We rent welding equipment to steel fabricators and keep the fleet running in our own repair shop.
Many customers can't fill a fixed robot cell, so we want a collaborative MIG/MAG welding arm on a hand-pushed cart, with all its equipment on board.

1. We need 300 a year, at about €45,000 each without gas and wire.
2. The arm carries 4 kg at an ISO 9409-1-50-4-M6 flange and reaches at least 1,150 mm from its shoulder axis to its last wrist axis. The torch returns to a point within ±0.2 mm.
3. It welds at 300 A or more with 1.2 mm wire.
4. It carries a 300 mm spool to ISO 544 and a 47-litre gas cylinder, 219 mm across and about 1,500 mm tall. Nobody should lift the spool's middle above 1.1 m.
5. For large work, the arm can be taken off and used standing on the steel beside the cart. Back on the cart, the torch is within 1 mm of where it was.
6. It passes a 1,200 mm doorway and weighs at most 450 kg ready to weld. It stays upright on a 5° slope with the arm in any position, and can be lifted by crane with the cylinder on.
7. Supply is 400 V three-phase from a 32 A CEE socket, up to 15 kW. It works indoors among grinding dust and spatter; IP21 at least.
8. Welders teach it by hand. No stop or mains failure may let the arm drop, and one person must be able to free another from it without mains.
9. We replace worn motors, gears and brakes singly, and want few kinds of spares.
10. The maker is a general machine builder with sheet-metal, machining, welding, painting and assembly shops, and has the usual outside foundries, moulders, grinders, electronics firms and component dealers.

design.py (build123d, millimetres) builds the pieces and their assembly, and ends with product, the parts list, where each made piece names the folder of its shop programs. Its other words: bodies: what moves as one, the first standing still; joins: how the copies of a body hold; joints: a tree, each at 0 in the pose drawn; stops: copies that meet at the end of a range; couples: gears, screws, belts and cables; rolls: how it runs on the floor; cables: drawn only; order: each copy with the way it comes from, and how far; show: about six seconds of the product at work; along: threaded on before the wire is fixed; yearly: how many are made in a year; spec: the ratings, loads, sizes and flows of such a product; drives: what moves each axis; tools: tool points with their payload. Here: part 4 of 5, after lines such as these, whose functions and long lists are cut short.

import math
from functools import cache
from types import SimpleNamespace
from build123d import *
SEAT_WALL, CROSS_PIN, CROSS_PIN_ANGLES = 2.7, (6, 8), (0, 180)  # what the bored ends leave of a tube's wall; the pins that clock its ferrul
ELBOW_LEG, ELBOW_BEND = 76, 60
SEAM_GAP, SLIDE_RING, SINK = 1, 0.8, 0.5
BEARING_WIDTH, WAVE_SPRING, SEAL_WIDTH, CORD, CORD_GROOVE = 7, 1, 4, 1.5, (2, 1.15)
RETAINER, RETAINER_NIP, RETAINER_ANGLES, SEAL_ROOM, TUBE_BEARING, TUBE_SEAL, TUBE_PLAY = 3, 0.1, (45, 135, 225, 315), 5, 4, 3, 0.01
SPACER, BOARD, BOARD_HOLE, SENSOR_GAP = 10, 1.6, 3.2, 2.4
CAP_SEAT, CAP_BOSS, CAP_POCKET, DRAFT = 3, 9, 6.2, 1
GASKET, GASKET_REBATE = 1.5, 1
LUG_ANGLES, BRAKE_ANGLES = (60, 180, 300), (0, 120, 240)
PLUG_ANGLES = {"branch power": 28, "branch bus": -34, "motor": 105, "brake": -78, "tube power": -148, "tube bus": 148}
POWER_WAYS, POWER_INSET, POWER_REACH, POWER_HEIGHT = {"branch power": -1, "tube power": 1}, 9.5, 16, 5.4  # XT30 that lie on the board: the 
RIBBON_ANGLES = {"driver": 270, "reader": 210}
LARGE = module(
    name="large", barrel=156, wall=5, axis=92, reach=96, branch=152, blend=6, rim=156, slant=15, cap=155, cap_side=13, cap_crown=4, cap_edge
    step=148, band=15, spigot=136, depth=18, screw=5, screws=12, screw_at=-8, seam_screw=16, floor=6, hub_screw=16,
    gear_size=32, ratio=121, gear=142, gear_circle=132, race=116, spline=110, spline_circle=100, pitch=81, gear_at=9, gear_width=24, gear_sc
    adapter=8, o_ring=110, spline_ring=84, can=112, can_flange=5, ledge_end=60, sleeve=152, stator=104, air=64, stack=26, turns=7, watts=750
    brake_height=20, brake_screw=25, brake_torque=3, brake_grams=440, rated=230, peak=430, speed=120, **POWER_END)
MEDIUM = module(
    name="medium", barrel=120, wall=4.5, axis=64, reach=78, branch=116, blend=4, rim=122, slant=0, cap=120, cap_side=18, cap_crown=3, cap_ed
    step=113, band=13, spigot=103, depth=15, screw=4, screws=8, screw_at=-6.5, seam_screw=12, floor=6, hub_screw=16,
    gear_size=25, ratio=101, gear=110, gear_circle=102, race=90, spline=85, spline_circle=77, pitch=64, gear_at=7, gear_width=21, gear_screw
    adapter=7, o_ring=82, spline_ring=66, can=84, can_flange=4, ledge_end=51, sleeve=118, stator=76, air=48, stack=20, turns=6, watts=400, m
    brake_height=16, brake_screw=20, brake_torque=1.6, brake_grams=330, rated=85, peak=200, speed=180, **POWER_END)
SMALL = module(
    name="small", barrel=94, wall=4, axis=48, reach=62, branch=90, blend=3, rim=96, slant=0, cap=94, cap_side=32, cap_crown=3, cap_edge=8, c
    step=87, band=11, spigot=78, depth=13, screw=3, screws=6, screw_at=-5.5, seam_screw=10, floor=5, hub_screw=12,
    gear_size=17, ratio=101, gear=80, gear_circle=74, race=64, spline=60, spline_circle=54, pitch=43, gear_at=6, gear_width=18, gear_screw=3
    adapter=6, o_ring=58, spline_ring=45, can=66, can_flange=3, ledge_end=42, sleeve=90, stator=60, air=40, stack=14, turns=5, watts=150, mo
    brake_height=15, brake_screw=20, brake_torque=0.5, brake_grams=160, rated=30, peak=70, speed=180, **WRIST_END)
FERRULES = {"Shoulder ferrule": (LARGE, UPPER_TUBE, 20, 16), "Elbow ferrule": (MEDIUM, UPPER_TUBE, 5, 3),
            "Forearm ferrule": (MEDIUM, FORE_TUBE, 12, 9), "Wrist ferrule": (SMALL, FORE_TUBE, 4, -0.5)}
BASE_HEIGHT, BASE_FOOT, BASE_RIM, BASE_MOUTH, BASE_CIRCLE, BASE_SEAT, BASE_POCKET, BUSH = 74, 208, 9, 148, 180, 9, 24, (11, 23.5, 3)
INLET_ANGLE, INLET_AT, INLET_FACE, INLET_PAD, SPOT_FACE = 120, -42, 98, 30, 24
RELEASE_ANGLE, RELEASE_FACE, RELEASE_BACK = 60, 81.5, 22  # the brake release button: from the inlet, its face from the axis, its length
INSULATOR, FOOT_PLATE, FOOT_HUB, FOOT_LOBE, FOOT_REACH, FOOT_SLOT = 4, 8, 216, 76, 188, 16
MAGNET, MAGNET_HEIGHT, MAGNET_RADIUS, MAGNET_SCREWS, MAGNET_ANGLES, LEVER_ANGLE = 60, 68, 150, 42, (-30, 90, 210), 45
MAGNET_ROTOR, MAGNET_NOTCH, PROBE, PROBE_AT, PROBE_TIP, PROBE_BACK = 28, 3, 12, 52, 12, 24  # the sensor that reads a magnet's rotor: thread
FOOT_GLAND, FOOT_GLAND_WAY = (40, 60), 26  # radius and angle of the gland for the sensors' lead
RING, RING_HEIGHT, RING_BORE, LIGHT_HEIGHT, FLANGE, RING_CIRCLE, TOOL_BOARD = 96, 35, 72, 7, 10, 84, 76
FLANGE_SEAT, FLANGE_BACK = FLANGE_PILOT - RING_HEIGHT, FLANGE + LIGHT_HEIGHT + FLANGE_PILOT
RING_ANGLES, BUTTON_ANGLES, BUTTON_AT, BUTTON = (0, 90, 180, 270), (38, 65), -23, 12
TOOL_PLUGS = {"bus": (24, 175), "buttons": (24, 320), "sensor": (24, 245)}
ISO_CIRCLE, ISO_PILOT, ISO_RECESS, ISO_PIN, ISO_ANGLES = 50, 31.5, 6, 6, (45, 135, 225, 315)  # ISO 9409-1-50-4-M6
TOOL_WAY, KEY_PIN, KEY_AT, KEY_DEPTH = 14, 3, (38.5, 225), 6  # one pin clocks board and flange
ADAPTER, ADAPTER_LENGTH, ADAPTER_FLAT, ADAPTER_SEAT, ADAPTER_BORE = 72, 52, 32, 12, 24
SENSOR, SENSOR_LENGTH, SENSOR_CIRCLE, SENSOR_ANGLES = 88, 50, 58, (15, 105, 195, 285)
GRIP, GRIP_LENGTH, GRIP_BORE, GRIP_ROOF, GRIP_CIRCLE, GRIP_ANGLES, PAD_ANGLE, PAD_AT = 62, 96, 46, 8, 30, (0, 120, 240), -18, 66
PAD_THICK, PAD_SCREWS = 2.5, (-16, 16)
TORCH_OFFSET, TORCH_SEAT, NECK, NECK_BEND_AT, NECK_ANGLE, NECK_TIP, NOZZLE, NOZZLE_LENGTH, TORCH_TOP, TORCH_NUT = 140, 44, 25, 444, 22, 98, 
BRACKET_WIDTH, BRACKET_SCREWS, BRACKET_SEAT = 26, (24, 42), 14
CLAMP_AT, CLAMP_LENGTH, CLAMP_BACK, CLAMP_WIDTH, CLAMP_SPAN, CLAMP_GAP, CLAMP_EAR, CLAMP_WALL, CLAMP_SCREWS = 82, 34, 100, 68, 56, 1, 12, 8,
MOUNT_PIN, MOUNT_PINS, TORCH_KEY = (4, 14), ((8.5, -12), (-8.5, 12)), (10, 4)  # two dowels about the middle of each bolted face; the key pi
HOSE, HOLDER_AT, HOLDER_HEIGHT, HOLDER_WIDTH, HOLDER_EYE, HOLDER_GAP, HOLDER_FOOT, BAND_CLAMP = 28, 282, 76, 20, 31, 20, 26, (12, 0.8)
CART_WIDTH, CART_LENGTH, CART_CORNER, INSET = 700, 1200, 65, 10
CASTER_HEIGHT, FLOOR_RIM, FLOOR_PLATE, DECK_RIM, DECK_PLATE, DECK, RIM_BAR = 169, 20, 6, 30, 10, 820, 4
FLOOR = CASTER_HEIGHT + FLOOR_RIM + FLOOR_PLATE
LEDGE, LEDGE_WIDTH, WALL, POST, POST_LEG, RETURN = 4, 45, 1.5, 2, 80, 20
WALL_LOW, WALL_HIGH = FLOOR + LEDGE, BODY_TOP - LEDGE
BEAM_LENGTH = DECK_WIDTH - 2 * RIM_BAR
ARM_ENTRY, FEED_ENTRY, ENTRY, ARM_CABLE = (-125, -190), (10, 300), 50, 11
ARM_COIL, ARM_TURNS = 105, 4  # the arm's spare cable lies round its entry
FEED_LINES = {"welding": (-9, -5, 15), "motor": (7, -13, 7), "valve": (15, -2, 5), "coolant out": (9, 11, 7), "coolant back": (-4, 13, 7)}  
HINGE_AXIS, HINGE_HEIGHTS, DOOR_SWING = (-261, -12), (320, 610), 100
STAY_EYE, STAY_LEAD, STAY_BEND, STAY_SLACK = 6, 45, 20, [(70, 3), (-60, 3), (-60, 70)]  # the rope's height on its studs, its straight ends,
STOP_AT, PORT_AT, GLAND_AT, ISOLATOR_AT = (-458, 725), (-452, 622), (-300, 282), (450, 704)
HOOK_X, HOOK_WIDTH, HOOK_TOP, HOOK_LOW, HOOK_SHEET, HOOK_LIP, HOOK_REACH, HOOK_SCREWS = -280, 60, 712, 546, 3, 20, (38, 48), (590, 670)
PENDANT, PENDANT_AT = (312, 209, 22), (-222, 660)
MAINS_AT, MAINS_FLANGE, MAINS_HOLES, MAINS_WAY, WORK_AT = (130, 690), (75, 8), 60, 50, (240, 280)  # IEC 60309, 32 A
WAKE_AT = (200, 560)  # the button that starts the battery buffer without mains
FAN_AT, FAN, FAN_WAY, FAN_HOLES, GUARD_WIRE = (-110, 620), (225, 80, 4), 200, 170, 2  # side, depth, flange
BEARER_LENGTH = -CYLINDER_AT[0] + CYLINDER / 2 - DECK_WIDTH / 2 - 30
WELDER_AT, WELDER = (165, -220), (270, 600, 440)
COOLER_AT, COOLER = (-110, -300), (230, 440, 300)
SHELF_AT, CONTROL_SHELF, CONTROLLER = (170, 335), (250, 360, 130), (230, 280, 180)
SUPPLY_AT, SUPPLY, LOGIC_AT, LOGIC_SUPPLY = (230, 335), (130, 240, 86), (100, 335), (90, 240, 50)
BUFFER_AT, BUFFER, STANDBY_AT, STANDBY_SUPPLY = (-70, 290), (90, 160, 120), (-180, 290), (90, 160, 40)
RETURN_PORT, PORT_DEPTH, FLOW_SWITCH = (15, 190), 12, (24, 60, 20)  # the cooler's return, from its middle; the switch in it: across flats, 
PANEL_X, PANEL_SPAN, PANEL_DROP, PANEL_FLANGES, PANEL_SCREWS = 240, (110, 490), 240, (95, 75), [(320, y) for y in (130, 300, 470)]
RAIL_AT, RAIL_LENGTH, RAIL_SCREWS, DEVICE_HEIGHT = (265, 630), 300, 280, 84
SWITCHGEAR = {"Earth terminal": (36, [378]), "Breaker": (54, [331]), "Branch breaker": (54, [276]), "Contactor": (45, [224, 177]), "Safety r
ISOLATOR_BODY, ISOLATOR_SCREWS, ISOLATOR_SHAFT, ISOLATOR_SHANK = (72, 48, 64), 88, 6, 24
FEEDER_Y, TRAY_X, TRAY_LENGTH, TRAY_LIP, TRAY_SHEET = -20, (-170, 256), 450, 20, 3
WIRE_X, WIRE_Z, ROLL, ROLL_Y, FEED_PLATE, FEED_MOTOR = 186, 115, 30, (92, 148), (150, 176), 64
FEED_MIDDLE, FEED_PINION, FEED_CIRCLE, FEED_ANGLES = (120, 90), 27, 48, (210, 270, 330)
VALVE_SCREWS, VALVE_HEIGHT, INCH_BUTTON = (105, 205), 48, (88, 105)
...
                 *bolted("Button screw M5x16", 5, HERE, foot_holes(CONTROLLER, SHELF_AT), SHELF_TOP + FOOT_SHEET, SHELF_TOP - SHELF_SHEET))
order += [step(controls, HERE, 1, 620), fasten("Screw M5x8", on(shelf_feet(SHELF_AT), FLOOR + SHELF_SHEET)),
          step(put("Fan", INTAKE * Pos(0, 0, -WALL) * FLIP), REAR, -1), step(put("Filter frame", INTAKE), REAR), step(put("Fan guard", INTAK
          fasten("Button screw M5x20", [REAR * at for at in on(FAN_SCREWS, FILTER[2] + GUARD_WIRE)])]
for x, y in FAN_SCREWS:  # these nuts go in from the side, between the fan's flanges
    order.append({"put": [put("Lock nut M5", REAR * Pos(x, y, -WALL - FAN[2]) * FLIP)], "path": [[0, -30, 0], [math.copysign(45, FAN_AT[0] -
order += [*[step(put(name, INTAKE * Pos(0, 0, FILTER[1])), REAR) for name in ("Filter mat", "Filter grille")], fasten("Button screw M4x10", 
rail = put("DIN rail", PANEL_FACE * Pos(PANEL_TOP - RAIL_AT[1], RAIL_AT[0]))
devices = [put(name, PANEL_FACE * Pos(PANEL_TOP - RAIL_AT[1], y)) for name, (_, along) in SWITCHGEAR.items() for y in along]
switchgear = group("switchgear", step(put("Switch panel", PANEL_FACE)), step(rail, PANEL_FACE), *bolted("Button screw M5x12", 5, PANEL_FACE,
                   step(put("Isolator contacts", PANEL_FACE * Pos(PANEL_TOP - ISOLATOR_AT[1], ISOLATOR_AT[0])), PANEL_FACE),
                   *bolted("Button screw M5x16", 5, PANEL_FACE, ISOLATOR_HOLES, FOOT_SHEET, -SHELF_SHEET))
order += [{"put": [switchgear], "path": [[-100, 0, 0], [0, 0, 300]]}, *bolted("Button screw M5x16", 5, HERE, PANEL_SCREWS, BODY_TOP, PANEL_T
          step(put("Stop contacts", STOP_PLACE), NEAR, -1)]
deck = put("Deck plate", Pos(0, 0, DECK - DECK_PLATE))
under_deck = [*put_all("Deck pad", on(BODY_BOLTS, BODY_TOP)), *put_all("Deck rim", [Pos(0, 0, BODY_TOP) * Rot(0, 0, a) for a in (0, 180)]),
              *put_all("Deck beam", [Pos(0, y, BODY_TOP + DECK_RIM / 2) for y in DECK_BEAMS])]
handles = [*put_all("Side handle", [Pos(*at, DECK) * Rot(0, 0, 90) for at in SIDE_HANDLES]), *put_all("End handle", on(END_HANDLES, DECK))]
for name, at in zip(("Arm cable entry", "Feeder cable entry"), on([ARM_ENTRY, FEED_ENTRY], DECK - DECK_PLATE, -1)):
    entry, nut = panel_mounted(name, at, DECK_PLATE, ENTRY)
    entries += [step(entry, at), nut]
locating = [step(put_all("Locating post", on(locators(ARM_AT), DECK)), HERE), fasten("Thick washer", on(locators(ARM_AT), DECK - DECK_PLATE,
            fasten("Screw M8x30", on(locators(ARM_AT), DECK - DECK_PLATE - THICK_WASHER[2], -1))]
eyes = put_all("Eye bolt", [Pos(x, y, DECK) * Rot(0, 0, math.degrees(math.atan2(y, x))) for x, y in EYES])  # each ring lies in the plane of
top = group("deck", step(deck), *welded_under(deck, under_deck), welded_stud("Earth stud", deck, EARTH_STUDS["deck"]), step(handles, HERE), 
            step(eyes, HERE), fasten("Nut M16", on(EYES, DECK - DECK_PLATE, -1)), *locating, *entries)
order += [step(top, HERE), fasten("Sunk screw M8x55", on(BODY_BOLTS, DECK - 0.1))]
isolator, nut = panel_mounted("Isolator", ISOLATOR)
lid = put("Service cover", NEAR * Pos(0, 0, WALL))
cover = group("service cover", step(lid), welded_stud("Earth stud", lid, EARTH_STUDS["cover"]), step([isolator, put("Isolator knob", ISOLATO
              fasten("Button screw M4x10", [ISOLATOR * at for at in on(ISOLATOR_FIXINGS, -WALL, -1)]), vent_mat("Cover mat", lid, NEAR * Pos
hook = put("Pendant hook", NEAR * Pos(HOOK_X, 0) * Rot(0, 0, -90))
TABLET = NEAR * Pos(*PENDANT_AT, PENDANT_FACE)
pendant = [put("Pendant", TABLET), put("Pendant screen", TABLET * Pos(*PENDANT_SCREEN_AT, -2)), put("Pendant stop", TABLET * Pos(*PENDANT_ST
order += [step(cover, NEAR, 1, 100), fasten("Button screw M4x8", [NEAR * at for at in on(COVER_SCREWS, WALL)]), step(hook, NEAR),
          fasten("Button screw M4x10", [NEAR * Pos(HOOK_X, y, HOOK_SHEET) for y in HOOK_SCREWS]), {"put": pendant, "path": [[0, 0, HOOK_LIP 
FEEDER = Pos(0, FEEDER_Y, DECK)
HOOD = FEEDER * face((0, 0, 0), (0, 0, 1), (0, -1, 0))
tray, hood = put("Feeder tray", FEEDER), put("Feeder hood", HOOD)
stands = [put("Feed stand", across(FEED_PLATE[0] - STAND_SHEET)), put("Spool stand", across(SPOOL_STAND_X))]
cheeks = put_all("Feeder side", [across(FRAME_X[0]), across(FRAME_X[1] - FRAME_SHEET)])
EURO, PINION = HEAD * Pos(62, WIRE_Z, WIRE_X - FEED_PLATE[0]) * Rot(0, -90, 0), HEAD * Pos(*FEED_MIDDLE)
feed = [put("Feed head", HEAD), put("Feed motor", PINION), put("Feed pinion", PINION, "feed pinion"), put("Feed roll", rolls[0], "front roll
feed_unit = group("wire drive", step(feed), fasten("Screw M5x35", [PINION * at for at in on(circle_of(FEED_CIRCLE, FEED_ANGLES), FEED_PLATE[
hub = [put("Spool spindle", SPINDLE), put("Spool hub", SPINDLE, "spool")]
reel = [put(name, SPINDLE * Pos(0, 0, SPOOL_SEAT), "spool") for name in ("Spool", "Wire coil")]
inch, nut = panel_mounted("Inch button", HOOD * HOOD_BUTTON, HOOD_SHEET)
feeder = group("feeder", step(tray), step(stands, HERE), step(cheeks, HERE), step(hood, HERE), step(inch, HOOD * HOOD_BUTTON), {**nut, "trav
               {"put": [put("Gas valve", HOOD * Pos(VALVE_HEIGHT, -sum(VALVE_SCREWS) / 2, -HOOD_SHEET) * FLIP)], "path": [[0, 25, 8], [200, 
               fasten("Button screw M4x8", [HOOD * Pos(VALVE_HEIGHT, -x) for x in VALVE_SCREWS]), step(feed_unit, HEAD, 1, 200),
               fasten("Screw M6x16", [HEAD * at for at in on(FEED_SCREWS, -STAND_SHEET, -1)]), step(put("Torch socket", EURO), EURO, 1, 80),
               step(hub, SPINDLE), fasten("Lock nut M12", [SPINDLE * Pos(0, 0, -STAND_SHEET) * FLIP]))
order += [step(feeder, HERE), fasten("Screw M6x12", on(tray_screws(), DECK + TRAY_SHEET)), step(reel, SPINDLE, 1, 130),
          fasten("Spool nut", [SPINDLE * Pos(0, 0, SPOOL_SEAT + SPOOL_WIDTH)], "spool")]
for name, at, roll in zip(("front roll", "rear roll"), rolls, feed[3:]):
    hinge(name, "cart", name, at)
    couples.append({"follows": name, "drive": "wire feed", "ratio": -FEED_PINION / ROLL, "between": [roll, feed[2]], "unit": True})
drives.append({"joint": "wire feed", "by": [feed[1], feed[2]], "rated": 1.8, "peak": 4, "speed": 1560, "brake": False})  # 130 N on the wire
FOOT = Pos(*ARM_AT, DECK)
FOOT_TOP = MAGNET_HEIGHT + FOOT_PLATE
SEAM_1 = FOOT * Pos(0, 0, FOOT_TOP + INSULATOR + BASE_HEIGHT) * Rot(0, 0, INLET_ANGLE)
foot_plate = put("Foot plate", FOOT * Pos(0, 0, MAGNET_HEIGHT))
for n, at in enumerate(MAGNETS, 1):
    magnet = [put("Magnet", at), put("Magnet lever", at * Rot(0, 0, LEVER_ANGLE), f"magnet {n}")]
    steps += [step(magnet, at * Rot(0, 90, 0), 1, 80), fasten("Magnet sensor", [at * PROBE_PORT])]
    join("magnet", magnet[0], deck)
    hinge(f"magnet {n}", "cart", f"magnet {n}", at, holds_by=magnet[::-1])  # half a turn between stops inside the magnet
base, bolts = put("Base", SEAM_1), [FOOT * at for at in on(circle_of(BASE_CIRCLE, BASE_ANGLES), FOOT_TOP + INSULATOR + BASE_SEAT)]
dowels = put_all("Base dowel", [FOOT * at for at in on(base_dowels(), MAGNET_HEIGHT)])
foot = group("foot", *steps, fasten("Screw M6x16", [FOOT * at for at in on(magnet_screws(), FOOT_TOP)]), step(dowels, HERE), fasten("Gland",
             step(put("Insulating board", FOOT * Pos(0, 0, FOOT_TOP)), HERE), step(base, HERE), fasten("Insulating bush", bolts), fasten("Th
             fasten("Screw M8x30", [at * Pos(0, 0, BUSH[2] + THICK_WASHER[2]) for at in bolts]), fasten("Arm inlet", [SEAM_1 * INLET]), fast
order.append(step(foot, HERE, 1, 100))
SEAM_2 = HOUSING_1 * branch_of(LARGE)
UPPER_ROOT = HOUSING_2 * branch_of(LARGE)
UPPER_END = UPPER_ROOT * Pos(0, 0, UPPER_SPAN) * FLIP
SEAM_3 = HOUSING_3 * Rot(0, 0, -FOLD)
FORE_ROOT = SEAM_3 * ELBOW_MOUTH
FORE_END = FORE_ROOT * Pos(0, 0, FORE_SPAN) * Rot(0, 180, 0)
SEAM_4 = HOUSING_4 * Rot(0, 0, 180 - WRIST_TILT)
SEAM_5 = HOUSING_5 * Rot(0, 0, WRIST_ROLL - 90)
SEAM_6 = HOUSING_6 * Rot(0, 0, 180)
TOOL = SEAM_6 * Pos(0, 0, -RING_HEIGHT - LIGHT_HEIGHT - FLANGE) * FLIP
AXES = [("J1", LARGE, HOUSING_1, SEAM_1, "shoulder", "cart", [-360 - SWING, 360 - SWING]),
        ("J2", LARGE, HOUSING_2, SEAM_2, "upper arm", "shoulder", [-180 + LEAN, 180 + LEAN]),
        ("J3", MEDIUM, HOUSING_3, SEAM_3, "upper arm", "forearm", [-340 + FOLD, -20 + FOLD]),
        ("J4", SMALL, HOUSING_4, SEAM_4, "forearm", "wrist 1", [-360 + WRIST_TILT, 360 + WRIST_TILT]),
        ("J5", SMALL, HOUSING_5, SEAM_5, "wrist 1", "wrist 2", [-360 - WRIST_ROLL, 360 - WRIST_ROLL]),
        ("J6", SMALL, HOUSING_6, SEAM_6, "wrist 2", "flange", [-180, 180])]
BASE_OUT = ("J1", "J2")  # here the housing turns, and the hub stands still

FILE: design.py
def build_joint(axis, j, at, seam_at, link, output, limits):
    """One module, built aside into its housing. Gives the group, the housing and the hub.
    The front bearing is clamped into the adapter plate first, and the shaft is pressed in while its inner ring is backed through the seal's bore; then the can goes over the rotor.
    The gear centres itself on the turning wave generator before its screws are drawn, and the centre tube's bond in the hub sets while its bearing holds it in line.
    The encoder rings go on along the axis with a medium-strength retaining compound; warmed and drawn off together by the motor ring's groove, they let brake, hub, gear and motor come out again.
    All screws of the arm but the caps' get medium thread-locker."""
    size, shared, rotor_body = " " + j.name, " " + j.board_name, axis + " rotor"
    housing, can, stator, plate = (put(name + size, at, link) for name in ("Housing", "Motor can", "Stator", "Adapter plate"))
    shaft, rotor = put("Rotor shaft" + size, at, rotor_body), put("Rotor" + size, at, rotor_body)
    front, rear = ([put(f"Bearing {j.bearing} inner", at * Pos(0, 0, z), rotor_body), put(f"Bearing {j.bearing} outer", at * Pos(0, 0, z), link)] for z in (j.front_bearing, j.rear_bearing))
    spring = put("Wave spring" + shared, at * Pos(0, 0, j.rear_bearing + BEARING_WIDTH), link)
    seal, seam_seal = put("Shaft seal" + shared, at * Pos(0, 0, j.seal_at), link), put("Seam seal" + size, at, link)
    retainer, snap = put("Bearing retainer" + shared, at * Pos(0, 0, j.shoulder_at), link), put("Snap ring" + shared, at * Pos(0, 0, j.snap_at), rotor_body)
    tube_seal = put("Tube seal" + shared, at * Pos(0, 0, j.nose), rotor_body)
    steady = [put(f"Bearing {j.tube_bearing} {half}", at * Pos(0, 0, j.shaft_end), body) for half, body in (("inner", output), ("outer", rotor_body))]
    cord = put("O-ring" + size, at * Pos(0, 0, j.adapter_at + CORD_GROOVE[1] / 2), link)
    hub_cord = put("Hub O-ring" + size, seam_at * Pos(0, 0, j.hub_floor + CORD_GROOVE[1] / 2), output)
    liners = put_all("Cable bush" + shared, [seam_at * Pos(0, 0, -j.depth) * FLIP, seam_at * Pos(0, 0, j.tube_end)], output)
    gear = [put("Wave generator" + size, at, rotor_body), put("Flexspline" + size, at, link), put("Roller outer ring" + size, at, link),
            put("Circular spline" + size, seam_at, output), put("Roller inner ring" + size, seam_at, output)]
    clip = put("Circlip" + shared, at * Pos(0, 0, j.wave_at - j.clip), rotor_body)
    hub, tube = put("Hub" + size, seam_at, output), put("Centre tube" + size, seam_at, output)
    braked = MEDIUM if axis == "J1" else j  # J1 has J3's weaker brake, so that the foot stays put on the work if it drops at speed
    brake_place = at * Pos(0, 0, j.brake_end - braked.brake_end)
    brake = [put("Brake " + braked.name, brake_place, link), put("Brake disc " + braked.name, brake_place, rotor_body)]
    filler = [step(put("Brake ring", at * Pos(0, 0, j.brake_at), link), at, 1, 100)] if braked is not j else []
    motor_ring, output_ring = put("Motor ring" + shared, at * Pos(0, 0, j.brake_end), rotor_body), put("Output ring" + shared, seam_at * Pos(0, 0, j.shaft_end), output)
    posts = circle_of(j.post_circle, LUG_ANGLES)
    join("glue", can, stator)
    join("glue", shaft, rotor, motor_ring)
    join("press", shaft, front[0], rear[0], steady[1], tube_seal)
    join("press", plate, seal)
    join("glue", tube, hub, output_ring)
    join("press", housing, seam_seal)
    join("press", tube, *liners)

    spindle = group(axis + " rotor", step(shaft), step(tube_seal, at, -1), step(steady, at), step(rotor, at, 1, 100), step(rear, at))
    shell = group(axis + " stator", step(can), step(stator, at, -1), step(spring, at, -1))
    motor = group(axis + " motor", step(plate), step(front, at), step(retainer, at), fasten("Sunk screw M3x8", [at * p for p in on(retainer_screws(j), j.shoulder_at + RETAINER - 0.1)], link),
                  step(spindle, at, 1, 100), {"put": [snap], "in_place": "opened"}, step(seal, at, -1), step(cord, at, -1), step(shell, at, 1, 120))
    carrier = group(axis + " hub", step(hub), step(tube, at), step(liners[0], at, -1))
    built = group(axis, step(housing), step(motor, at, -1, 150), step(gear, at, -1), fasten(f"Screw M{j.screw}x{j.gear_screw}", [at * p for p in on(gear_screws(j), j.gear_at, -1)], link),
                  {"put": [clip], "in_place": "opened"}, step(seam_seal, at, -1), step(hub_cord, at, -1), step(carrier, at, -1, 180),
                  fasten(f"Sunk screw M{j.screw}x{j.hub_screw}", [seam_at * p for p in on(hub_screws(j), 0.1 - j.depth, -1)], output),
                  *filler, step(brake, at, 1, 100), fasten(f"Screw M3x{j.brake_screw}", [at * p for p in on(circle_of(j.post_circle, BRAKE_ANGLES), j.brake_end - 3.2)], link),
                  step(motor_ring, at), step(output_ring, at), fasten("Spacer", [at * p for p in on(posts, j.brake_end)], link),
                  step(put("Reading board" + shared, at * Pos(0, 0, j.reader_at), link), at), fasten("Spacer", [at * p for p in on(posts, j.reader_at + BOARD)], link),
                  step(put("Driver board" + shared, at * Pos(0, 0, j.driver_at), link), at), fasten("Screw M3x6", [at * p for p in on(posts, j.driver_at + BOARD)], link), step(liners[1], at))

    hinge(axis, *((output, link) if axis in BASE_OUT else (link, output)), at, range=limits)
    hinge(rotor_body, link, rotor_body, at)
    couples.append({"follows": rotor_body, "drive": axis, "ratio": -j.ratio if axis in BASE_OUT else j.ratio, "between": [gear[0], gear[1 if axis in BASE_OUT else 3]], "unit": True})
    drives.append({"joint": axis, "by": [stator, rotor], "rated": j.rated, "peak": j.peak, "speed": j.speed, "brake": True})
    return built, housing, hub


def seam(j, at, body, spigot, banded=True):
    """Pin, ring of screws and band of one seam."""
    crown, pin_length, screw_length = (j.step / 2, 12, j.seam_screw) if banded else (RING / 2, 16, 16)
    pin_at = at * radial(crown - 0.3 - pin_length, 0, j.screw_at)
    pin = put(f"Pull dowel {pin_length}", pin_at, body)
    join("glue", spigot, pin)
    steps = [step(pin, pin_at, 1, 20), *[{**fasten(f"Sunk screw M{j.screw}x{screw_length}", [at * p], body), "travel": 50} for p in seam_screws(j, crown - SINK)]]
    return steps + [{"put": [put("Seam band " + j.name, at, body)], "in_place": "opened"}] if banded else steps


def link_tube(name, root, end, body, first, last):
    """A tube with a ferrule bonded into each end, and pinned while the glue is wet. Gives the group and the ferrules."""
    tube, ends = put(name, root * Pos(0, 0, FERRULES[first][2]), body), [put(first, root, body), put(last, end, body)]
    join("glue", tube, *ends)
    steps = [step(tube), step(ends[0], root, -1), step(ends[1], end, -1)]
    for ferrule, kind, at in zip(ends, (first, last), (root, end)):
        for place in ferrule_pins(kind):
            pin = put("Pin 6x8", at * place * Pos(0, 0, -CROSS_PIN[1] - 0.2), body)
            join("press", ferrule, pin)
            steps.append(step(pin, at * place, 1, 20))
    return group(name.lower(), *steps), *ends


def slide_ring(j, at, body, side):
    return step(put("Slide ring " + j.name, at, body), at, side, 30)


(j1, _, hub_1), (j2, _, hub_2), (j3, _, hub_3), (j4, _, hub_4), (j5, _, hub_5), (j6, _, hub_6) = (build_joint(*axis) for axis in AXES)
upper_tube, upper_root, upper_end = link_tube("Upper arm tube", UPPER_ROOT, UPPER_END, "upper arm", "Shoulder ferrule", "Elbow ferrule")
fore_tube, fore_root, fore_end = link_tube("Forearm tube", FORE_ROOT, FORE_END, "forearm", "Forearm ferrule", "Wrist ferrule")
order += [slide_ring(LARGE, SEAM_1, "cart", 1), step(j1, SEAM_1), *seam(LARGE, SEAM_1, "cart", hub_1),
          slide_ring(LARGE, SEAM_2, "shoulder", 1), step(j2, SEAM_2), *seam(LARGE, SEAM_2, "shoulder", hub_2),
          step(upper_tube, UPPER_ROOT), *seam(LARGE, UPPER_ROOT, "upper arm", upper_root),
          step(j3, UPPER_END, -1), *seam(MEDIUM, UPPER_END, "upper arm", upper_end),
          slide_ring(MEDIUM, SEAM_3, "forearm", -1), step(put("Elbow", SEAM_3, "forearm"), SEAM_3, -1), *seam(MEDIUM, SEAM_3, "forearm", hub_3),
          step(fore_tube, FORE_ROOT), *seam(MEDIUM, FORE_ROOT, "forearm", fore_root),
          step(j4, FORE_END, -1), *seam(SMALL, FORE_END, "forearm", fore_end),
          slide_ring(SMALL, SEAM_4, "wrist 1", -1), step(j5, SEAM_4, -1), *seam(SMALL, SEAM_4, "wrist 1", hub_4),
          slide_ring(SMALL, SEAM_5, "wrist 2", -1), step(j6, SEAM_5, -1), *seam(SMALL, SEAM_5, "wrist 2", hub_5),
          slide_ring(SMALL, SEAM_6, "flange", -1), step(put("Button ring", SEAM_6, "flange"), SEAM_6, -1), *seam(SMALL, SEAM_6, "flange", hub_6, banded=False)]
for _, j, at, _, link, _, _ in AXES:  # the caps go on when the harness is plugged
    order += [step(put("Cap gasket " + j.name, at * rim_of(j) * Pos(0, 0, -GASKET_REBATE), link), at * rim_of(j)),
              step(put("Cap " + j.name, at * rim_of(j), link), at * rim_of(j)), fasten("Screw M3x10", [at * p * Pos(0, 0, CAP_SEAT) for p in cap_screws(j)], link)]

# ---------------------------------------------------------------- flange, grip, torch and hose holder
TOOL_BOARD_AT = SEAM_6 * Pos(0, 0, FLANGE_SEAT - BOARD)
GRIP_AT, TORCH = TOOL * Pos(0, 0, ADAPTER_LENGTH + SENSOR_LENGTH), TOOL * Pos(TORCH_OFFSET, 0)
CLAMP, PAD = TORCH * Pos(0, 0, CLAMP_AT), GRIP_AT * Rot(0, 0, PAD_ANGLE) * Pos(0, 0, PAD_AT)
SIDEWAYS = TOOL * Rot(0, 90, 0)
flange, adapter, dowel = put("Tool flange", TOOL, "flange"), put("Tool adapter", TOOL, "flange"), put("Pin 6x14", TOOL * Pos(ISO_CIRCLE / 2, 0, -6), "flange")
grip, plug, enabling = put("Grip", GRIP_AT, "flange"), put("Grip plug", GRIP_AT * Pos(0, 0, GRIP_LENGTH), "flange"), put("Enabling pad", PAD, "flange")
jaws = [put("Clamp block", CLAMP, "flange"), put("Clamp cap", CLAMP, "flange")]

torch = [put("Torch body", TORCH, "flange"), put("Torch neck", TORCH, "flange"), put("Gas nozzle", TORCH * NECK_END, "flange"), put("Contact tip", TORCH * NECK_END, "flange")]
key = put("Pin 3x12", SEAM_6 * Pos(*polar(*KEY_AT), FLANGE_SEAT + KEY_DEPTH) * FLIP, "flange")
arm_bracket, torch_key = put("Torch bracket", TOOL, "flange"), put("Pin 4x10", CLAMP * CLAMP_KEY * Pos(0, 0, TORCH_KEY[1] - TORCH_KEY[0]), "flange")
mount_dowels = put_all("Pin 4x14", [TOOL * at * Pos(0, 0, -MOUNT_PIN[1] / 2) for at in BRACKET_PINS], "flange")
join("press", arm_bracket, *mount_dowels)
join("press", jaws[0], torch_key)
join("press", "Button ring-1", key)
join("press", adapter, dowel)
join("press", grip, plug)
join("clamp", torch[0], *jaws)
mount = group("tool adapter", step(adapter), step(dowel, TOOL, -1))
bracket = group("torch bracket", step(arm_bracket), step(mount_dowels[:2], SIDEWAYS, -1), step(mount_dowels[2:], SIDEWAYS), step(jaws[0], SIDEWAYS), step(torch_key, SIDEWAYS),
                fasten("Screw M6x20", [TOOL * radial(CLAMP_BACK + 10, 0, z) for z in CLAMP_SCREWS], "flange"))
order += [*[fasten(name, [SEAM_6 * at], "flange") for name, at in zip(("Teach button", "Free-drive button"), button_places())],
          step(key, TOOL), step(put("Tool board", TOOL_BOARD_AT, "flange"), TOOL), step(put("Light ring", SEAM_6 * Pos(0, 0, -RING_HEIGHT - LIGHT_HEIGHT), "flange"), TOOL), step(flange, TOOL),
          fasten("Sunk screw M4x30", [TOOL * at for at in on(circle_of(RING_CIRCLE, RING_ANGLES), -0.1)], "flange"),
          step(mount, TOOL), fasten("Screw M6x20", [TOOL * at for at in on(circle_of(ISO_CIRCLE, ISO_ANGLES), ADAPTER_SEAT)], "flange"),
          step(put("Force sensor", TOOL * Pos(0, 0, ADAPTER_LENGTH), "flange"), TOOL), fasten("Screw M4x16", [TOOL * at for at in on(circle_of(SENSOR_CIRCLE, SENSOR_ANGLES), ADAPTER_LENGTH + 8)], "flange"),
          step(grip, TOOL), fasten("Screw M4x16", [GRIP_AT * at for at in on(circle_of(GRIP_CIRCLE, GRIP_ANGLES), GRIP_ROOF)], "flange"), step(enabling, PAD * Rot(0, 90, 0), 1, 30),
          fasten("Sunk screw M3x10", [GRIP_AT * at for at in pad_screws(GRIP / 2 + PAD_THICK - 0.2)], "flange"), step(plug, TOOL),
          step(bracket, SIDEWAYS), fasten("Screw M6x25", [TOOL * radial(ADAPTER_FLAT + BRACKET_SEAT, 0, z) for z in BRACKET_SCREWS], "flange"),
          step(torch, SIDEWAYS), step(jaws[1], SIDEWAYS), fasten("Screw M5x20", [CLAMP * at for at in clamp_screws(CLAMP_EAR - 1)], "flange")]
HOLDER = FORE_ROOT * Pos(0, 0, HOLDER_AT - ELBOW_LEG) * Rot(0, 0, -90)
holder, band = put("Hose holder", HOLDER, "forearm"), put("Band clamp", HOLDER, "forearm")
join("clamp", band, holder, "Forearm tube-1")
order += [step(holder, HOLDER * Rot(0, 90, 0)), {"put": [band], "in_place": "threaded"}, fasten("Tapping screw 4.8x9.5", [HOLDER * HOLDER_SCREW], "forearm")]


# ================================================================ cables and hoses
VIOLET = "#6a3d9a"  # the usual jacket of a CAN lead


def spot(body, at, place, heading):
    return [body, point(at, *place), way(at, *heading)]


def back(spots):
    return [[body, place, [-v for v in heading]] for body, place, heading in spots[::-1]]


def cable(diameter, colour, spots):
    cables.append({"d": diameter, "finish": colour if colour == "copper" else colour + " rubber", "through": spots})


def route(places, radius, body="cart", at=HERE):
    """Straight runs between these places, with bends of that radius."""
    ps = [Vector(p) for p in places]
    ways = [(b - a).normalized() for a, b in zip(ps, ps[1:])]
    spots = [(ps[0], ways[0])]
    for p, before, after in zip(ps[1:], ways, ways[1:]):
        cut = radius * math.tan(math.radians(before.get_angle(after)) / 2)
        spots += [(p - before * cut, before), (p + after * cut, after)]
    spots.append((ps[-1], ways[-1]))
    return [spot(body, at, p, w) for k, (p, w) in enumerate(spots) if k == 0 or (p - spots[k - 1][0]).length > 2]


def plug_at(j, name):
    return polar(j.board / 2 - POWER_INSET if name in POWER_WAYS else j.plug_circle / 2, PLUG_ANGLES[name])


def into_plug(j, name):
    """Where a lead ends above the driver board, and its heading there: level into a power plug, and down into the others."""
    (x, y), top = plug_at(j, name), j.driver_at + BOARD
    if name not in POWER_WAYS:
        return (x, y, top + 1), (0, 0, -1)
    u, v = polar(1, PLUG_ANGLES[name] + 90 * POWER_WAYS[name])
    return (x + POWER_REACH * u, y + POWER_REACH * v, top + POWER_HEIGHT / 2), (-u, -v, 0)


def over_to(j, at, link, start, name):
    """Up from that place beside or in the driver board, over, and into one of its plugs."""
    (end, heading), z = into_plug(j, name), j.driver_at + BOARD + 1
    aim = (end[0] - 14 * heading[0], end[1] - 14 * heading[1])
    rise = min(math.dist(start, aim) / 2, 11)
    return [spot(link, at, (*start, z), (0, 0, 1)), spot(link, at, ((start[0] + aim[0]) / 2, (start[1] + aim[1]) / 2, z + rise), (aim[0] - start[0], aim[1] - start[1], 0)), spot(link, at, end, heading)]


def gap_radius(j):
    """The middle of the gap between motor can and housing."""
    return (j.can + j.barrel) / 4 - j.wall / 2


def through_tube(axis, kind, y):
    """From the hub's outer face up the centre tube to the driver board; the two cables turn round each other on the way."""
    _, j, at, seam_at, link, output, _ = axis
    side = Vector(point(at.inverse() * seam_at, 0, y, 0))
    twist = math.degrees(math.atan2(-side.X * y, side.Y * y))
    turns = [spot(link, at * Rot(0, 0, twist * f), (0, y, j.tube_end * (1 - f) - j.depth * f), (0, 0, 1)) for f in (2 / 3, 1 / 3)]
    return [spot(output, seam_at, (0, y, -j.depth - 1), (0, 0, 1)), *turns, *over_to(j, at, link, (0, y), "tube " + kind)]


def through_branch(axis, kind, y):
    """From the branch's socket up beside the motor to the driver board."""
    _, j, at, _, link, _, _ = axis
    x = gap_radius(j)
    bend = min(j.reach - j.depth - x, 14)
    return [spot(link, at, (x + bend, y, j.axis), (-1, 0, 0)), spot(link, at, (x, y, j.axis + bend), (0, 0, 1)), *over_to(j, at, link, (x, y), "branch " + kind)]


def harness(kind, diameter, colour, y):
    """The drives' 48 V pair, or the bus lead with CAN, standby rail, brake feed and enabling channels, from joint to joint; each is drawn as one cable."""
    a1, a2, a3, a4, a5, a6 = AXES
    inlet = route([(INLET_FACE + 5, y, INLET_AT), (0, y, INLET_AT), (0, y, -LARGE.depth - 1)], 20, at=SEAM_1)
    elbow = route([(0, y, -MEDIUM.depth - 1), (0, y, -ELBOW_LEG), (ELBOW_LEG, y, -ELBOW_LEG)], 50, "forearm", SEAM_3)
    for spots in (inlet[:-1] + through_tube(a1, kind, y),
                  back(through_branch(a1, kind, y)) + through_tube(a2, kind, y)[1:],
                  back(through_branch(a2, kind, y)) + [spot("upper arm", UPPER_ROOT, (0, y, 20), (0, 0, 1)), spot("upper arm", UPPER_END, (0, y, 20), (0, 0, -1))] + through_branch(a3, kind, y),
                  back(through_tube(a3, kind, y)) + elbow[1:] + [spot("forearm", FORE_END, (0, y, 20), (0, 0, -1))] + through_branch(a4, kind, y),
                  back(through_tube(a4, kind, y)[1:]) + through_branch(a5, kind, y),
                  back(through_tube(a5, kind, y)[1:]) + through_branch(a6, kind, y)):
        cable(diameter, colour, spots)
    if kind in TOOL_PLUGS:
        plug = polar(*TOOL_PLUGS[kind])
        cable(diameter, colour, [spot("flange", TOOL_BOARD_AT, (*plug, BOARD + 1), (-plug[0], -plug[1], 0)), *through_tube(a6, kind, y)])


def joint_leads(axis):
    """Motor phases, brake coil, and the ribbon from the reading board."""
    _, j, at, _, link, _, _ = axis
    past_brake, past_boards = max(j.brake / 2 + 3, lead_radius(j) + 2), max(j.board / 2 + 2.5, lead_radius(j) + 3)
    for phase in (at * Pos(1.25 * j.lead * k, 0) for k in (-1, 0, 1)):
        winding = [spot(link, phase, (0, lead_radius(j), j.rear_bearing - 3), (0, 0.3, 1)), spot(link, phase, (0, past_brake, j.brake_at), (0, 0.35, 1)),
                   spot(link, phase, (0, past_boards, j.reader_at - 2), (0, 0, 1))]
        cable(j.lead, "orange", winding + over_to(j, phase, link, (0, past_boards), "motor"))
    coil = [spot(link, at, (0, -j.brake / 2 + 0.5, j.brake_at + 5), (0, -1, 0.2)), spot(link, at, (0, -j.board / 2 - 3, j.brake_end + 2), (0, 0, 1))]
    cable(2, "blue", coil + over_to(j, at, link, (0, -j.board / 2 - 3), "brake"))
    r = j.plug_circle / 2
    start, end = polar(r, RIBBON_ANGLES["reader"]), polar(r, RIBBON_ANGLES["driver"])
    cable(1.5, "grey", [spot(link, at, (*start, j.reader_at + BOARD + 1), (end[0] - start[0], end[1] - start[1], 4)), spot(link, at, (*end, j.driver_at - 1), (end[0] - start[0], end[1] - start[1], 4))])


# Supply rails, all:
#   400 V three-phase, 25 A: mains inlet, isolator, breaker C25 and welder (350 A, 14 kVA); through the branch breaker C10 to cooler (0.3 kW), power supply and logic supply.
#   Earth: inlet, earth terminal, and from there a lead each to welder, cooler, both supplies, controller and the studs of floor, body, deck and service cover; a loop from the body to the door.
#   24 V, 10 A, live as soon as the isolator is on: logic supply and battery buffer, which feeds safety relay, standby supply and controller, until half its charge is gone if the mains fails, and again when the button in the rear wall wakes it; the fan stays off meanwhile;
#   the controller feeds fan, pendant, gas valve and the sensors of foot and coolant; the welder drives the feed motor.
#   48 V standby, 2.5 A, fused at 1 A, which no stop cuts: standby supply, controller, arm cable, then the violet bus lead to the logic and encoders of each driver board and to the tool board (0.5 A in all).
#   48 V drives, 50 A: power supply, two contactors in series, and the controller's arm output, which starts softly after they have closed and limits the arm to 15 A mean and 30 A peak;
#   arm cable, then the red pair (2 x 1.5 mm2) to the bridge of each driver board.
#   Brake feed: from the standby supply through a contact of the safety relay into the bus lead. The brakes lift one after the other, and are held at half voltage (0.5 A at most).
#   Each driver board feeds its motor (three orange phases), its brake (blue) and its reading board with both encoders (grey); the bus lead links them to the controller.
#   Both stop buttons and the three magnets' sensors, in series and in two channels, open the safety relay: the arm has no drive power unless every magnet is latched on.
#   The relay stops arc and wire at once, and tells the controller to ramp down; 0.5 s later it drops both contactors and cuts the brake feed (stop category 1).
#   A mains failure, which the buffer reports, ends in the same ramp, on the energy that the motors give back.
#   J1's ramps are limited to 300 degrees a second squared, 112 N m at full reach, so that the foot, which slips at 189 N m, also stays put on the work.
#   The relay closes again only on the pendant's reset key, and only if the mirror contacts of both contactors show them open.
#   The enabling pad's two channels pass through the boards to the controller's safety inputs. Let go or squeezed in hand guiding, it brings a monitored standstill with the drives on (stop category 2):
#   the buttons stay live, and the next grip moves on. The controller opens the relay only if a joint's two encoders show it moving in that standstill.
#   Brake release without drive power: while the button in the base is held, it bridges the standby rail to the brake feed, and the joint chosen on the pendant lifts its brake.
#   Its driver shorts the motor meanwhile, so that a loaded joint sinks slowly.
#   The flow switch in the coolant's return lies in the welder's arc enable, in series with the relay's contact: under 0.7 l a minute the arc stops, and the welder reports it on the fieldbus.
#   The tool board reads the two buttons, feeds the force sensor and lights the ring.
#   Gas runs from the regulator through the valve, and welding plus and coolant run straight, to the torch socket and on through the hose.
harness("power", 4, "red", 2.3)
harness("bus", 3.5, VIOLET, -2.3)
for axis in AXES:
    joint_leads(axis)

# In the foot: the magnets' sensors one after the other, close under the plate, and up through the gland to the inlet; the brake release to the inlet
PROBE_END, UNDER_PLATE = MAGNET_RADIUS - MAGNET / 2 + MAGNET_NOTCH - PROBE_BACK, MAGNET_HEIGHT - 2.5


def off_probe(angle, aside):
    return [point(Rot(0, 0, angle), x, aside, z) for x, z in ((PROBE_END, PROBE_AT), (PROBE_END - 12, PROBE_AT), (PROBE_END - 26, UNDER_PLATE))]


def to_inlet(z, y=0):
    return [point(FOOT.inverse() * SEAM_1, x, y, INLET_AT + z) for x in (INLET_FACE - 45, INLET_FACE + 5)]


near_magnet, rear_magnet, far_magnet = MAGNET_ANGLES
gland_way = [(*polar(*FOOT_GLAND), z) for z in (PROBE_AT, FOOT_TOP + INSULATOR + BASE_HEIGHT + INLET_AT - 3.5)]
for run in (off_probe(near_magnet, -2) + off_probe(far_magnet, 2)[::-1], off_probe(far_magnet, -2) + off_probe(rear_magnet, 2)[::-1], off_probe(rear_magnet, -2)[:2] + gland_way + to_inlet(-3.5)):
    cable(4, "yellow", route(run, 12, at=FOOT))
for colour, aside, turn in (("red", -1, 10), ("blue", 1, 14)):  # from the standby rail, and to the brake feed
    cable(1.5, colour, route([point(FOOT.inverse() * SEAM_1 * RELEASE, y=3 * aside, z=-z) for z in (RELEASE_BACK, RELEASE_BACK + turn)] + to_inlet(3.5, -aside), 6, at=FOOT))
for angle in BUTTON_ANGLES:
    plug, end = polar(*TOOL_PLUGS["buttons"]), polar(RING / 2 - 16, angle)
    for colour, aside in (("grey", -1), ("black", 1)):
        cable(1, colour, [spot("flange", TOOL_BOARD_AT, (plug[0] + aside, plug[1], BOARD + 1), (0, 0, 1)), spot("flange", SEAM_6, (*end, BUTTON_AT + aside), (*end, 0))])
plug = polar(*TOOL_PLUGS["sensor"])
PAD_LEVEL = ADAPTER_LENGTH + SENSOR_LENGTH + PAD_AT
for aside, run in ((0, [(0, 0, ADAPTER_LENGTH), (0, 0, PAD_LEVEL), (*polar(GRIP / 2 - 13, PAD_ANGLE), PAD_LEVEL)]),  # enabling pad
                   (3, [(-3, 0, 12), (-3, 0, 20), (-9, 0, 38), (-9, 0, ADAPTER_LENGTH - 3)])):  # force sensor
    at = TOOL_BOARD_AT * Pos(-aside, 0)
    down = [spot("flange", at, (*plug, BOARD + 1), (-plug[0], -plug[1], 12)), spot("flange", at, (plug[0] / 3, plug[1] / 3, BOARD + 5), (-plug[0], -plug[1], -8)), spot("flange", at, (0, 0, -2), (0, 0, -1))]
    cable(2.5, "grey", down + route(run, 12, "flange", TOOL))

# The torch's hose carries current, wire, gas and coolant. It is 2.6 m long and slides in the holder's eye; the 0.7 m that the parked arm doesn't need stands in a bow behind it
cable(HOSE, "black", [spot("cart", EURO, (0, 0, 54), (0, 0, 1)), spot("cart", HERE, (180, -96, 1020), (-0.2, -0.1, 1)), spot("upper arm", HERE, (-38, 94, 1270), (-0.5, 0.55, 0.65)),
                      spot("forearm", HERE, (-226, 340, 1534), (-0.1, 0.05, 1)), spot("forearm", HERE, (-195, 270, 1700), (0.3, -0.85, 0.45)), spot("forearm", HERE, (-105, 54, 1742), (0.4, -0.9, 0.1)),
                      spot("forearm", HOLDER, (HOLDER_HEIGHT, 0, 0), (-0.04, 0, 1)),
                      spot("forearm", HOLDER, (118, 0, 290), (0.3, 0, 1)), spot("wrist 2", TOOL, (50, 62, -272), (0.75, -0.66, 0)),
                      spot("wrist 2", TORCH, (-8, 6, -170), (0.16, -0.12, 1)), spot("flange", TORCH, (0, 0, TORCH_TOP), (0, 0, 1))])
cable(7, "black", [spot("flange", TORCH, (30, 14, 36), (1, 0.5, 0.2)), spot("flange", TORCH, (43, 20, 58), (0, 0, 1)), spot("flange", TORCH, (24, 11, 76), (-1, -0.5, 0.1))])  # the touch-sensing lead
cable(1.2, "copper", route([(WIRE_X, SPOOL_AT[0] - 20, SPOOL_AT[1] - 80), (WIRE_X, 220, WIRE_Z), (WIRE_X, 64, WIRE_Z)], 100, at=FEEDER))

# The pendant's cable hangs in two turns on the lower lip
COIL, COIL_AT = 98, (HOOK_X - 4, HOOK_LOW + 12 - 98)
turns = [spot("cart", NEAR, (COIL_AT[0] + polar(COIL - 8 * (k in (1, 2, 3)) * (k != 2), -90 - 90 * k)[0], COIL_AT[1] + polar(COIL, -90 - 90 * k)[1], 40 - 4 * k), (*polar(1, -180 - 90 * k), 0)) for k in range(8)]
cable(9, "black", [spot("cart", TABLET, (87, -PENDANT[1] / 2, -11), (0, -1, 0)), spot("cart", NEAR, (-142, 450, 54), (-0.2, -1, -0.1)), *turns,
                   spot("cart", NEAR, (-186, 340, 24), (0, -1, 0.2)), spot("cart", NEAR, (-250, 282, 58), (-1, 0, 0.2)),
                   *route([(*GLAND_AT, 26), (*GLAND_AT, -40), (125, GLAND_AT[1], -40), (125, 400, -40), (125, 400, -110), (SHELF_AT[1] - CONTROLLER[1] / 2, 400, -110)], 28, at=NEAR)])

# In the cabinet
EARTH = "#a4c420"  # green and yellow
(EARTH_Y,), (BREAKER_Y,), (BRANCH_Y,), (FIRST_Y, SECOND_Y), (RELAY_Y,) = (along for _, along in SWITCHGEAR.values())
ABOVE, BELOW, EARTH_SIDE = RAIL_AT[1] + DEVICE_HEIGHT / 2, RAIL_AT[1] - DEVICE_HEIGHT / 2, EARTH_Y + SWITCHGEAR["Earth terminal"][0] / 2
WELDER_BACK, COOLER_BACK, SUPPLY_SIDE, LOGIC_TOP = WELDER_AT[1] + WELDER[1] / 2, COOLER_AT[1] + COOLER[1] / 2, SUPPLY_AT[0] + SUPPLY[0] / 2, FLOOR + LOGIC_SUPPLY[2]
CONTROL_TOP, CONTROL_FRONT, CONTROL_BACK = SHELF_TOP + CONTROLLER[2], SHELF_AT[1] - CONTROLLER[1] / 2, SHELF_AT[1] + CONTROLLER[1] / 2
CONTROL_FAR, CONTROL_NEAR = SHELF_AT[0] - CONTROLLER[0] / 2, SHELF_AT[0] + CONTROLLER[0] / 2
INLET_BACK, REAR_LANE, FRONT_LANE, NEAR_LANE = point(REAR, *MAINS_AT, -26), PANEL_SPAN[1] + 14, PANEL_SPAN[0] - 13, PANEL_X + PANEL_FLANGES[1] + 13
STUD = {name: point(at, z=12) for name, at in EARTH_STUDS.items()}
SOCKET_Y, SOCKET_Z = point(EURO, z=14)[1:]

def through_deck(line, low, high):
    """A line's straight run through the feeder's cable entry."""
    x, y, _ = FEED_LINES[line]
    return [(FEED_ENTRY[0] + x, FEED_ENTRY[1] + y, z) for z in (low, high)]


def off_rail(y, low):
    """From a lower terminal, over the panel's lip and down behind the service cover."""
    return [(266, y, BELOW), (266, y, BELOW - 31), (NEAR_LANE, y, BELOW - 31), (NEAR_LANE, y, low)]


def off_earth(x, z):
    """From the earth terminal's side out of the panel's rear end."""
    return [(x, EARTH_SIDE, z), (x, REAR_LANE, z)]


def jumper(x, start, end, rise):
    """Between two upper terminals."""
    return [(x, start, ABOVE), (x, start, ABOVE + rise), (x, end, ABOVE + rise), (x, end, ABOVE)]


for diameter, colour, run in [
    (15, "grey", [INLET_BACK, (INLET_BACK[0], 500, INLET_BACK[2]), (INLET_BACK[0], 545, 480), (280, 545, 480), (280, 545, 620), (280, ISOLATOR_AT[0], 620),
                  (280, ISOLATOR_AT[0], ISOLATOR_AT[1] - ISOLATOR_BODY[0] / 2)]),  # mains to the isolator
    (15, "grey", [(280, ISOLATOR_AT[0] - ISOLATOR_BODY[1] / 2, 725), (280, BREAKER_Y, 725), (280, BREAKER_Y, ABOVE)]),  # isolator to breaker
    (7, "grey", jumper(256, BREAKER_Y - 4, BRANCH_Y, 30)),  # on to the branch breaker
    (15, "grey", [(274, BREAKER_Y, BELOW), (274, BREAKER_Y, BELOW - 45), (274, WELDER_BACK, BELOW - 45)]),  # welder
    (7, "grey", [(252, BRANCH_Y - 14, BELOW), (252, BRANCH_Y - 14, 567), (252, FRONT_LANE, 567), (-60, FRONT_LANE, 567), (-60, FRONT_LANE, 450), (-60, COOLER_BACK, 450)]),  # cooler
    (7, "grey", [*off_rail(BRANCH_Y + 16, 240), (SUPPLY_SIDE, BRANCH_Y + 16, 240)]),  # power supply
    (7, "grey", [*off_rail(BRANCH_Y, 305), (LOGIC_AT[0], BRANCH_Y, 305), (LOGIC_AT[0], BRANCH_Y, LOGIC_TOP)]),  # logic supply
    (5, EARTH, [*off_earth(255, 655), (INLET_BACK[0] + 15, REAR_LANE, 655), (INLET_BACK[0] + 15, 540, INLET_BACK[2]), (INLET_BACK[0] + 15, *INLET_BACK[1:])]),  # earth from the inlet
    (5, EARTH, [*off_earth(255, 643), (STUD["deck"][0], REAR_LANE, 643), (STUD["deck"][0], STUD["deck"][1], 643), STUD["deck"]]),
    (5, EARTH, [*off_earth(255, 607), (STUD["rear"][0], REAR_LANE, 607), (STUD["rear"][0], 540, STUD["rear"][2]), STUD["rear"]]),
    (5, EARTH, [*off_earth(255, 595), (STUD["floor"][0], REAR_LANE, 595), (*STUD["floor"][:2], 400), STUD["floor"]]),
    (5, EARTH, [*off_earth(270, 595), (270, REAR_LANE, 470), (270, CONTROL_BACK, 470)]),  # earth of the controller
    (5, EARTH, [(288, EARTH_Y - 10, BELOW), (288, EARTH_Y - 10, 540), (288, WELDER_BACK, 540)]),  # earth of the welder
    (5, EARTH, [(252, EARTH_Y - 10, BELOW), (252, EARTH_Y - 10, 555), (252, FRONT_LANE, 555), (-48, FRONT_LANE, 555), (-48, FRONT_LANE, 450), (-48, COOLER_BACK, 450)]),  # earth of the cooler
    (5, EARTH, [*off_rail(EARTH_Y, 240), (SUPPLY_SIDE, EARTH_Y, 240)]),  # earth of the power supply
    (5, EARTH, [*off_rail(EARTH_Y + 10, 305), (LOGIC_AT[0], EARTH_Y + 10, 305), (LOGIC_AT[0], EARTH_Y + 10, LOGIC_TOP)]),  # earth of the logic supply
    (5, EARTH, [(285, EARTH_SIDE, 607), (285, 425, 607), (NEAR_LANE, 425, 570), (NEAR_LANE, 425, 240), (NEAR_LANE, 465, 240), (NEAR_LANE, 465, 600), (NEAR_LANE - 6, STUD["cover"][1], 630),
                (NEAR_LANE - 6, *STUD["cover"][1:]), STUD["cover"]]),  # earth of the cover, long enough to stand the cover on the ground
    (5, "orange", [(LOGIC_AT[0] - LOGIC_SUPPLY[0] / 2, LOGIC_AT[1], 225), (BUFFER_AT[0] + BUFFER[0] / 2, LOGIC_AT[1], 225)]),  # 24 V to the battery buffer
    (5, "orange", [(BUFFER_AT[0], LOGIC_AT[1], FLOOR + BUFFER[2]), (BUFFER_AT[0], LOGIC_AT[1], 400), (CONTROL_FAR, LOGIC_AT[1], 400)]),  # on to the controller
    (5, "orange", [(BUFFER_AT[0] - BUFFER[0] / 2, BUFFER_AT[1], 212), (STANDBY_AT[0] + STANDBY_SUPPLY[0] / 2, BUFFER_AT[1], 212)]),  # and to the standby supply
    (3, "orange", [point(REAR, *WAKE_AT, -20), (-WAKE_AT[0], 350, WAKE_AT[1]), (-WAKE_AT[0], 350, 290), (BUFFER_AT[0] - BUFFER[0] / 2, 350, 290)]),  # wake button
    (5, "red", [(*STANDBY_AT, FLOOR + STANDBY_SUPPLY[2]), (*STANDBY_AT, 420), (CONTROL_FAR, STANDBY_AT[1], 420)]),  # 48 V standby to the controller
    (5, "orange", [(BUFFER_AT[0] + BUFFER[0] / 2, 255, 295), (320, 255, 295), (320, RELAY_Y, 400), (320, RELAY_Y, 570), (280, RELAY_Y, 570), (280, RELAY_Y, BELOW)]),  # 24 V to the safety relay
    (10, "red", [*off_rail(FIRST_Y + 8, 240), (SUPPLY_SIDE, FIRST_Y + 8, 240)]),  # 48 V to the first contactor
    (10, "red", jumper(270, FIRST_Y + 8, SECOND_Y - 7, 32)),  # on to the second
    (10, "red", [*off_rail(SECOND_Y - 7, 500)[:3], (NEAR_LANE, CONTROL_FRONT + 12, 470), (CONTROL_NEAR, CONTROL_FRONT + 12, 470)]),  # 48 V to the controller's arm output
    (3, "yellow", jumper(286, RELAY_Y + 6, SECOND_Y + 10, 14)), (3, "yellow", jumper(286, RELAY_Y - 4, FIRST_Y - 10, 22)),  # the contactors' coils
    (3, "white", jumper(252, RELAY_Y + 6, SECOND_Y + 10, 14)), (3, "white", jumper(252, RELAY_Y - 4, FIRST_Y - 10, 22)),  # their mirror contacts
    (5, "yellow", [(262, RELAY_Y - 5, BELOW), (262, RELAY_Y - 5, 572), (262, WELDER_BACK, 572)]),  # arc and wire inhibit
    (4, "yellow", [point(FLOW_AT, 0, -FLOW_SWITCH[0], 30), point(FLOW_AT, 0, -55, 30), (WELDER_AT[0] - WELDER[0] / 2, *point(FLOW_AT, 0, -55, 30)[1:])]),  # flow switch
    (5, "yellow", [point(STOP_PLACE, z=-54), (270, *STOP_AT), (270, RELAY_Y - 6, STOP_AT[1]), (270, RELAY_Y - 6, ABOVE)]),  # stop button
    (5, "yellow", [(262, RELAY_Y + 6, ABOVE), (262, RELAY_Y + 6, 712), (262, FRONT_LANE, 712), (200, FRONT_LANE, 712), (200, 230, 560), (200, 230, CONTROL_TOP)]),  # the pendant's stop and reset, the magnets' sensors, and the call to ramp down
    (5, "blue", [(278, RELAY_Y + 6, ABOVE), (278, RELAY_Y + 6, 700), (278, FRONT_LANE - 7, 700), (185, FRONT_LANE - 7, 700), (185, 230, 560), (185, 230, CONTROL_TOP)]),  # brake feed, there and back
    (6, "green", [point(NEAR, *PORT_AT, -28), (304, *PORT_AT), (304, PORT_AT[0], 660), (304, 60, 660), (120, 60, 660), (120, 250, 660), (120, 250, CONTROL_TOP)]),  # service port
    (6, "green", [(150, CONTROL_FRONT, 440), (150, WELDER_BACK, 440)]),  # fieldbus
    (4, "black", [(200, CONTROL_BACK, 480), (200, 497, 480), (200, 497, 548), (200, CART_LENGTH / 2 - WALL - FAN[1], 548)]),  # fan
    (15, "black", [(60, WELDER_BACK, WORK_AT[1]), (60, 125, WORK_AT[1]), (-WORK_AT[0], 125, WORK_AT[1]), point(REAR, *WORK_AT, -26)]),  # welding minus, 50 mm2
    (15, "red", [(50, WELDER_BACK, 605), *through_deck("welding", 620, 880), (45, 218, 868), (205, 218, 850), (205, SOCKET_Y, 850), (WIRE_X + 4, SOCKET_Y, SOCKET_Z - 18)]),  # welding plus, 50 mm2
    (7, "black", [(80, WELDER_BACK, 585), *through_deck("motor", 590, 852), (100, 230, 900), (100, FEEDER_Y + FEED_MIDDLE[0] + FEED_MOTOR / 2, DECK + FEED_MIDDLE[1])]),  # feed motor
    (5, "black", [(100, 298, CONTROL_TOP), (100, 298, 560), *through_deck("valve", 600, 843), (110, 220, 838), (110, FEEDER_Y + 36, 860)]),  # gas valve and inch button
    (7, "blue", [(-60, -110, FLOOR + COOLER[2]), (-60, -110, 640), (-60, 330, 660), *through_deck("coolant out", 700, 890), (90, 226, 890), (222, 210, 890), (222, SOCKET_Y, 890), (WIRE_X + 16, SOCKET_Y, SOCKET_Z - 8)]),
    (7, "red", [point(FLOW_AT, z=sum(FLOW_SWITCH[1:])), point(FLOW_AT, z=185), (-80, 320, 720), *through_deck("coolant back", 740, 915), (90, 226, 912), (234, 210, 912), (234, SOCKET_Y, 935), (WIRE_X + 18, SOCKET_Y, SOCKET_Z + 2)]),
    (8, "black", [point(REGULATOR, 110, 0, 22), point(REGULATOR, 150, 0, 22), (-568, 413, 870), (-480, 460, 850), (-200, 420, 850), (-40, 240, 838), (80, 215, 838), (98, FEEDER_Y + 36, 850)]),  # gas to the valve
    (6, "black", [(125, FEEDER_Y + 36, 876), (125, FEEDER_Y + 56, 876), (125, SOCKET_Y, SOCKET_Z), (WIRE_X - 18, SOCKET_Y, SOCKET_Z)]),  # gas from the valve to the torch socket
    *[(2, colour, [point(HOOD * HOOD_BUTTON, 0, y, -20), point(HOOD * HOOD_BUTTON, 0, y, -34), (100 - y, FEEDER_Y + 20, 950), (100 - y, FEEDER_Y + 20, DECK + VALVE_HEIGHT + 28)])
      for colour, y in (("grey", -3), ("black", 3))],  # inch button
]:
    cable(diameter, colour, route(run, 3 * diameter))

# The arm's cable has 2 m to spare in a flat coil, so that the foot can be lifted off its posts and set on the work
coil = [spot("cart", Pos(*ARM_ENTRY, DECK + ARM_CABLE / 2), (*polar(ARM_COIL - (ARM_CABLE + 1) * k / 4, 30 + 90 * k), 0), (*polar(1, 120 + 90 * k), 0)) for k in range(4 * ARM_TURNS + 1)]
cable(ARM_CABLE, "black", [spot("cart", SEAM_1 * INLET, (0, 0, 40), (0, 0, 1)), spot("cart", HERE, (-58, -226, 878), (0.5, 1, -0.9)), *coil,
                           spot("cart", Pos(*ARM_ENTRY, DECK), (-34, 74, 20), (-1, -0.1, 0.3)), spot("cart", Pos(*ARM_ENTRY, DECK), (-84, 33, 57), (0.3, -1, 1)),
                           spot("cart", Pos(*ARM_ENTRY, DECK), (-40, 1, 77), (1, -0.2, -0.2)), *route([(*ARM_ENTRY, DECK + 30), (*ARM_ENTRY, 755), (140, ARM_ENTRY[1], 755), (140, 330, 755), (140, 330, CONTROL_TOP)], 3 * ARM_CABLE)])

cable(4, EARTH, [spot("cart", EARTH_STUDS["front"], (0, 0, 12), (0, 0, 1)), spot("cart", HERE, (-190, -500, 710), (0, 0, -1)), spot("door", EARTH_STUDS["door"], (0, 0, 12), (0, 0, -1))])
# Both thimbles are set along the line in which the rope pulls on the open door, so that it runs straight out of them under load
stay_top, stay_foot, door_axis = Vector(point(DOOR_STAY, z=STAY_EYE)), Vector(point(FLOOR_STAY, z=STAY_EYE)), Axis(pins[0])
stay_pull = (stay_foot - door_axis.position - (stay_top - door_axis.position).rotate(Axis.Z, -DOOR_SWING)).normalized()
hangs_from, rises_to = stay_top + stay_pull.rotate(Axis.Z, DOOR_SWING) * STAY_LEAD, stay_foot - stay_pull * STAY_LEAD
stay = route([stay_top, hangs_from, *[(x, rises_to.Y, WALL_LOW + z) for x, z in STAY_SLACK], rises_to, stay_foot], STAY_BEND)
cable(3, "grey", [["door", *stay[0][1:]], *stay[1:]])


def copies(name, piece):
    return [at * piece for at in places[name]]


if __name__ == "__main__":
    assembly = Compound(children=[
        *copies("Floor plate", make_floor_plate()),  # Floor plate
        *copies("Floor rim", make_rim(FLOOR_RIM)),  # Floor rim
        *copies("Floor beam", make_beam(FLOOR_RIM, BEAM_LENGTH)),  # Floor beam
        *copies("Shelf bearer", make_beam(FLOOR_RIM, BEARER_LENGTH)),  # Shelf bearer
        *copies("Tube plug", make_tube_plug()),  # Tube plug
        *copies("Caster pad", make_caster_pad()),  # Caster pad
        *copies("Caster plate", make_caster_plate()),  # Caster plate
        *copies("Caster fork", make_caster_fork()),  # Caster fork
        *copies("Caster wheel", make_caster_wheel()),  # Caster wheel
        *copies("Caster tyre", make_caster_tyre()),  # Caster tyre
        *copies("Ledge", make_ledge()),  # Ledge
        *copies("Corner post", make_corner_post()),  # Corner post
        *copies("Front wall", make_front_wall()),  # Front wall
        *copies("Near wall", make_near_wall()),  # Near wall
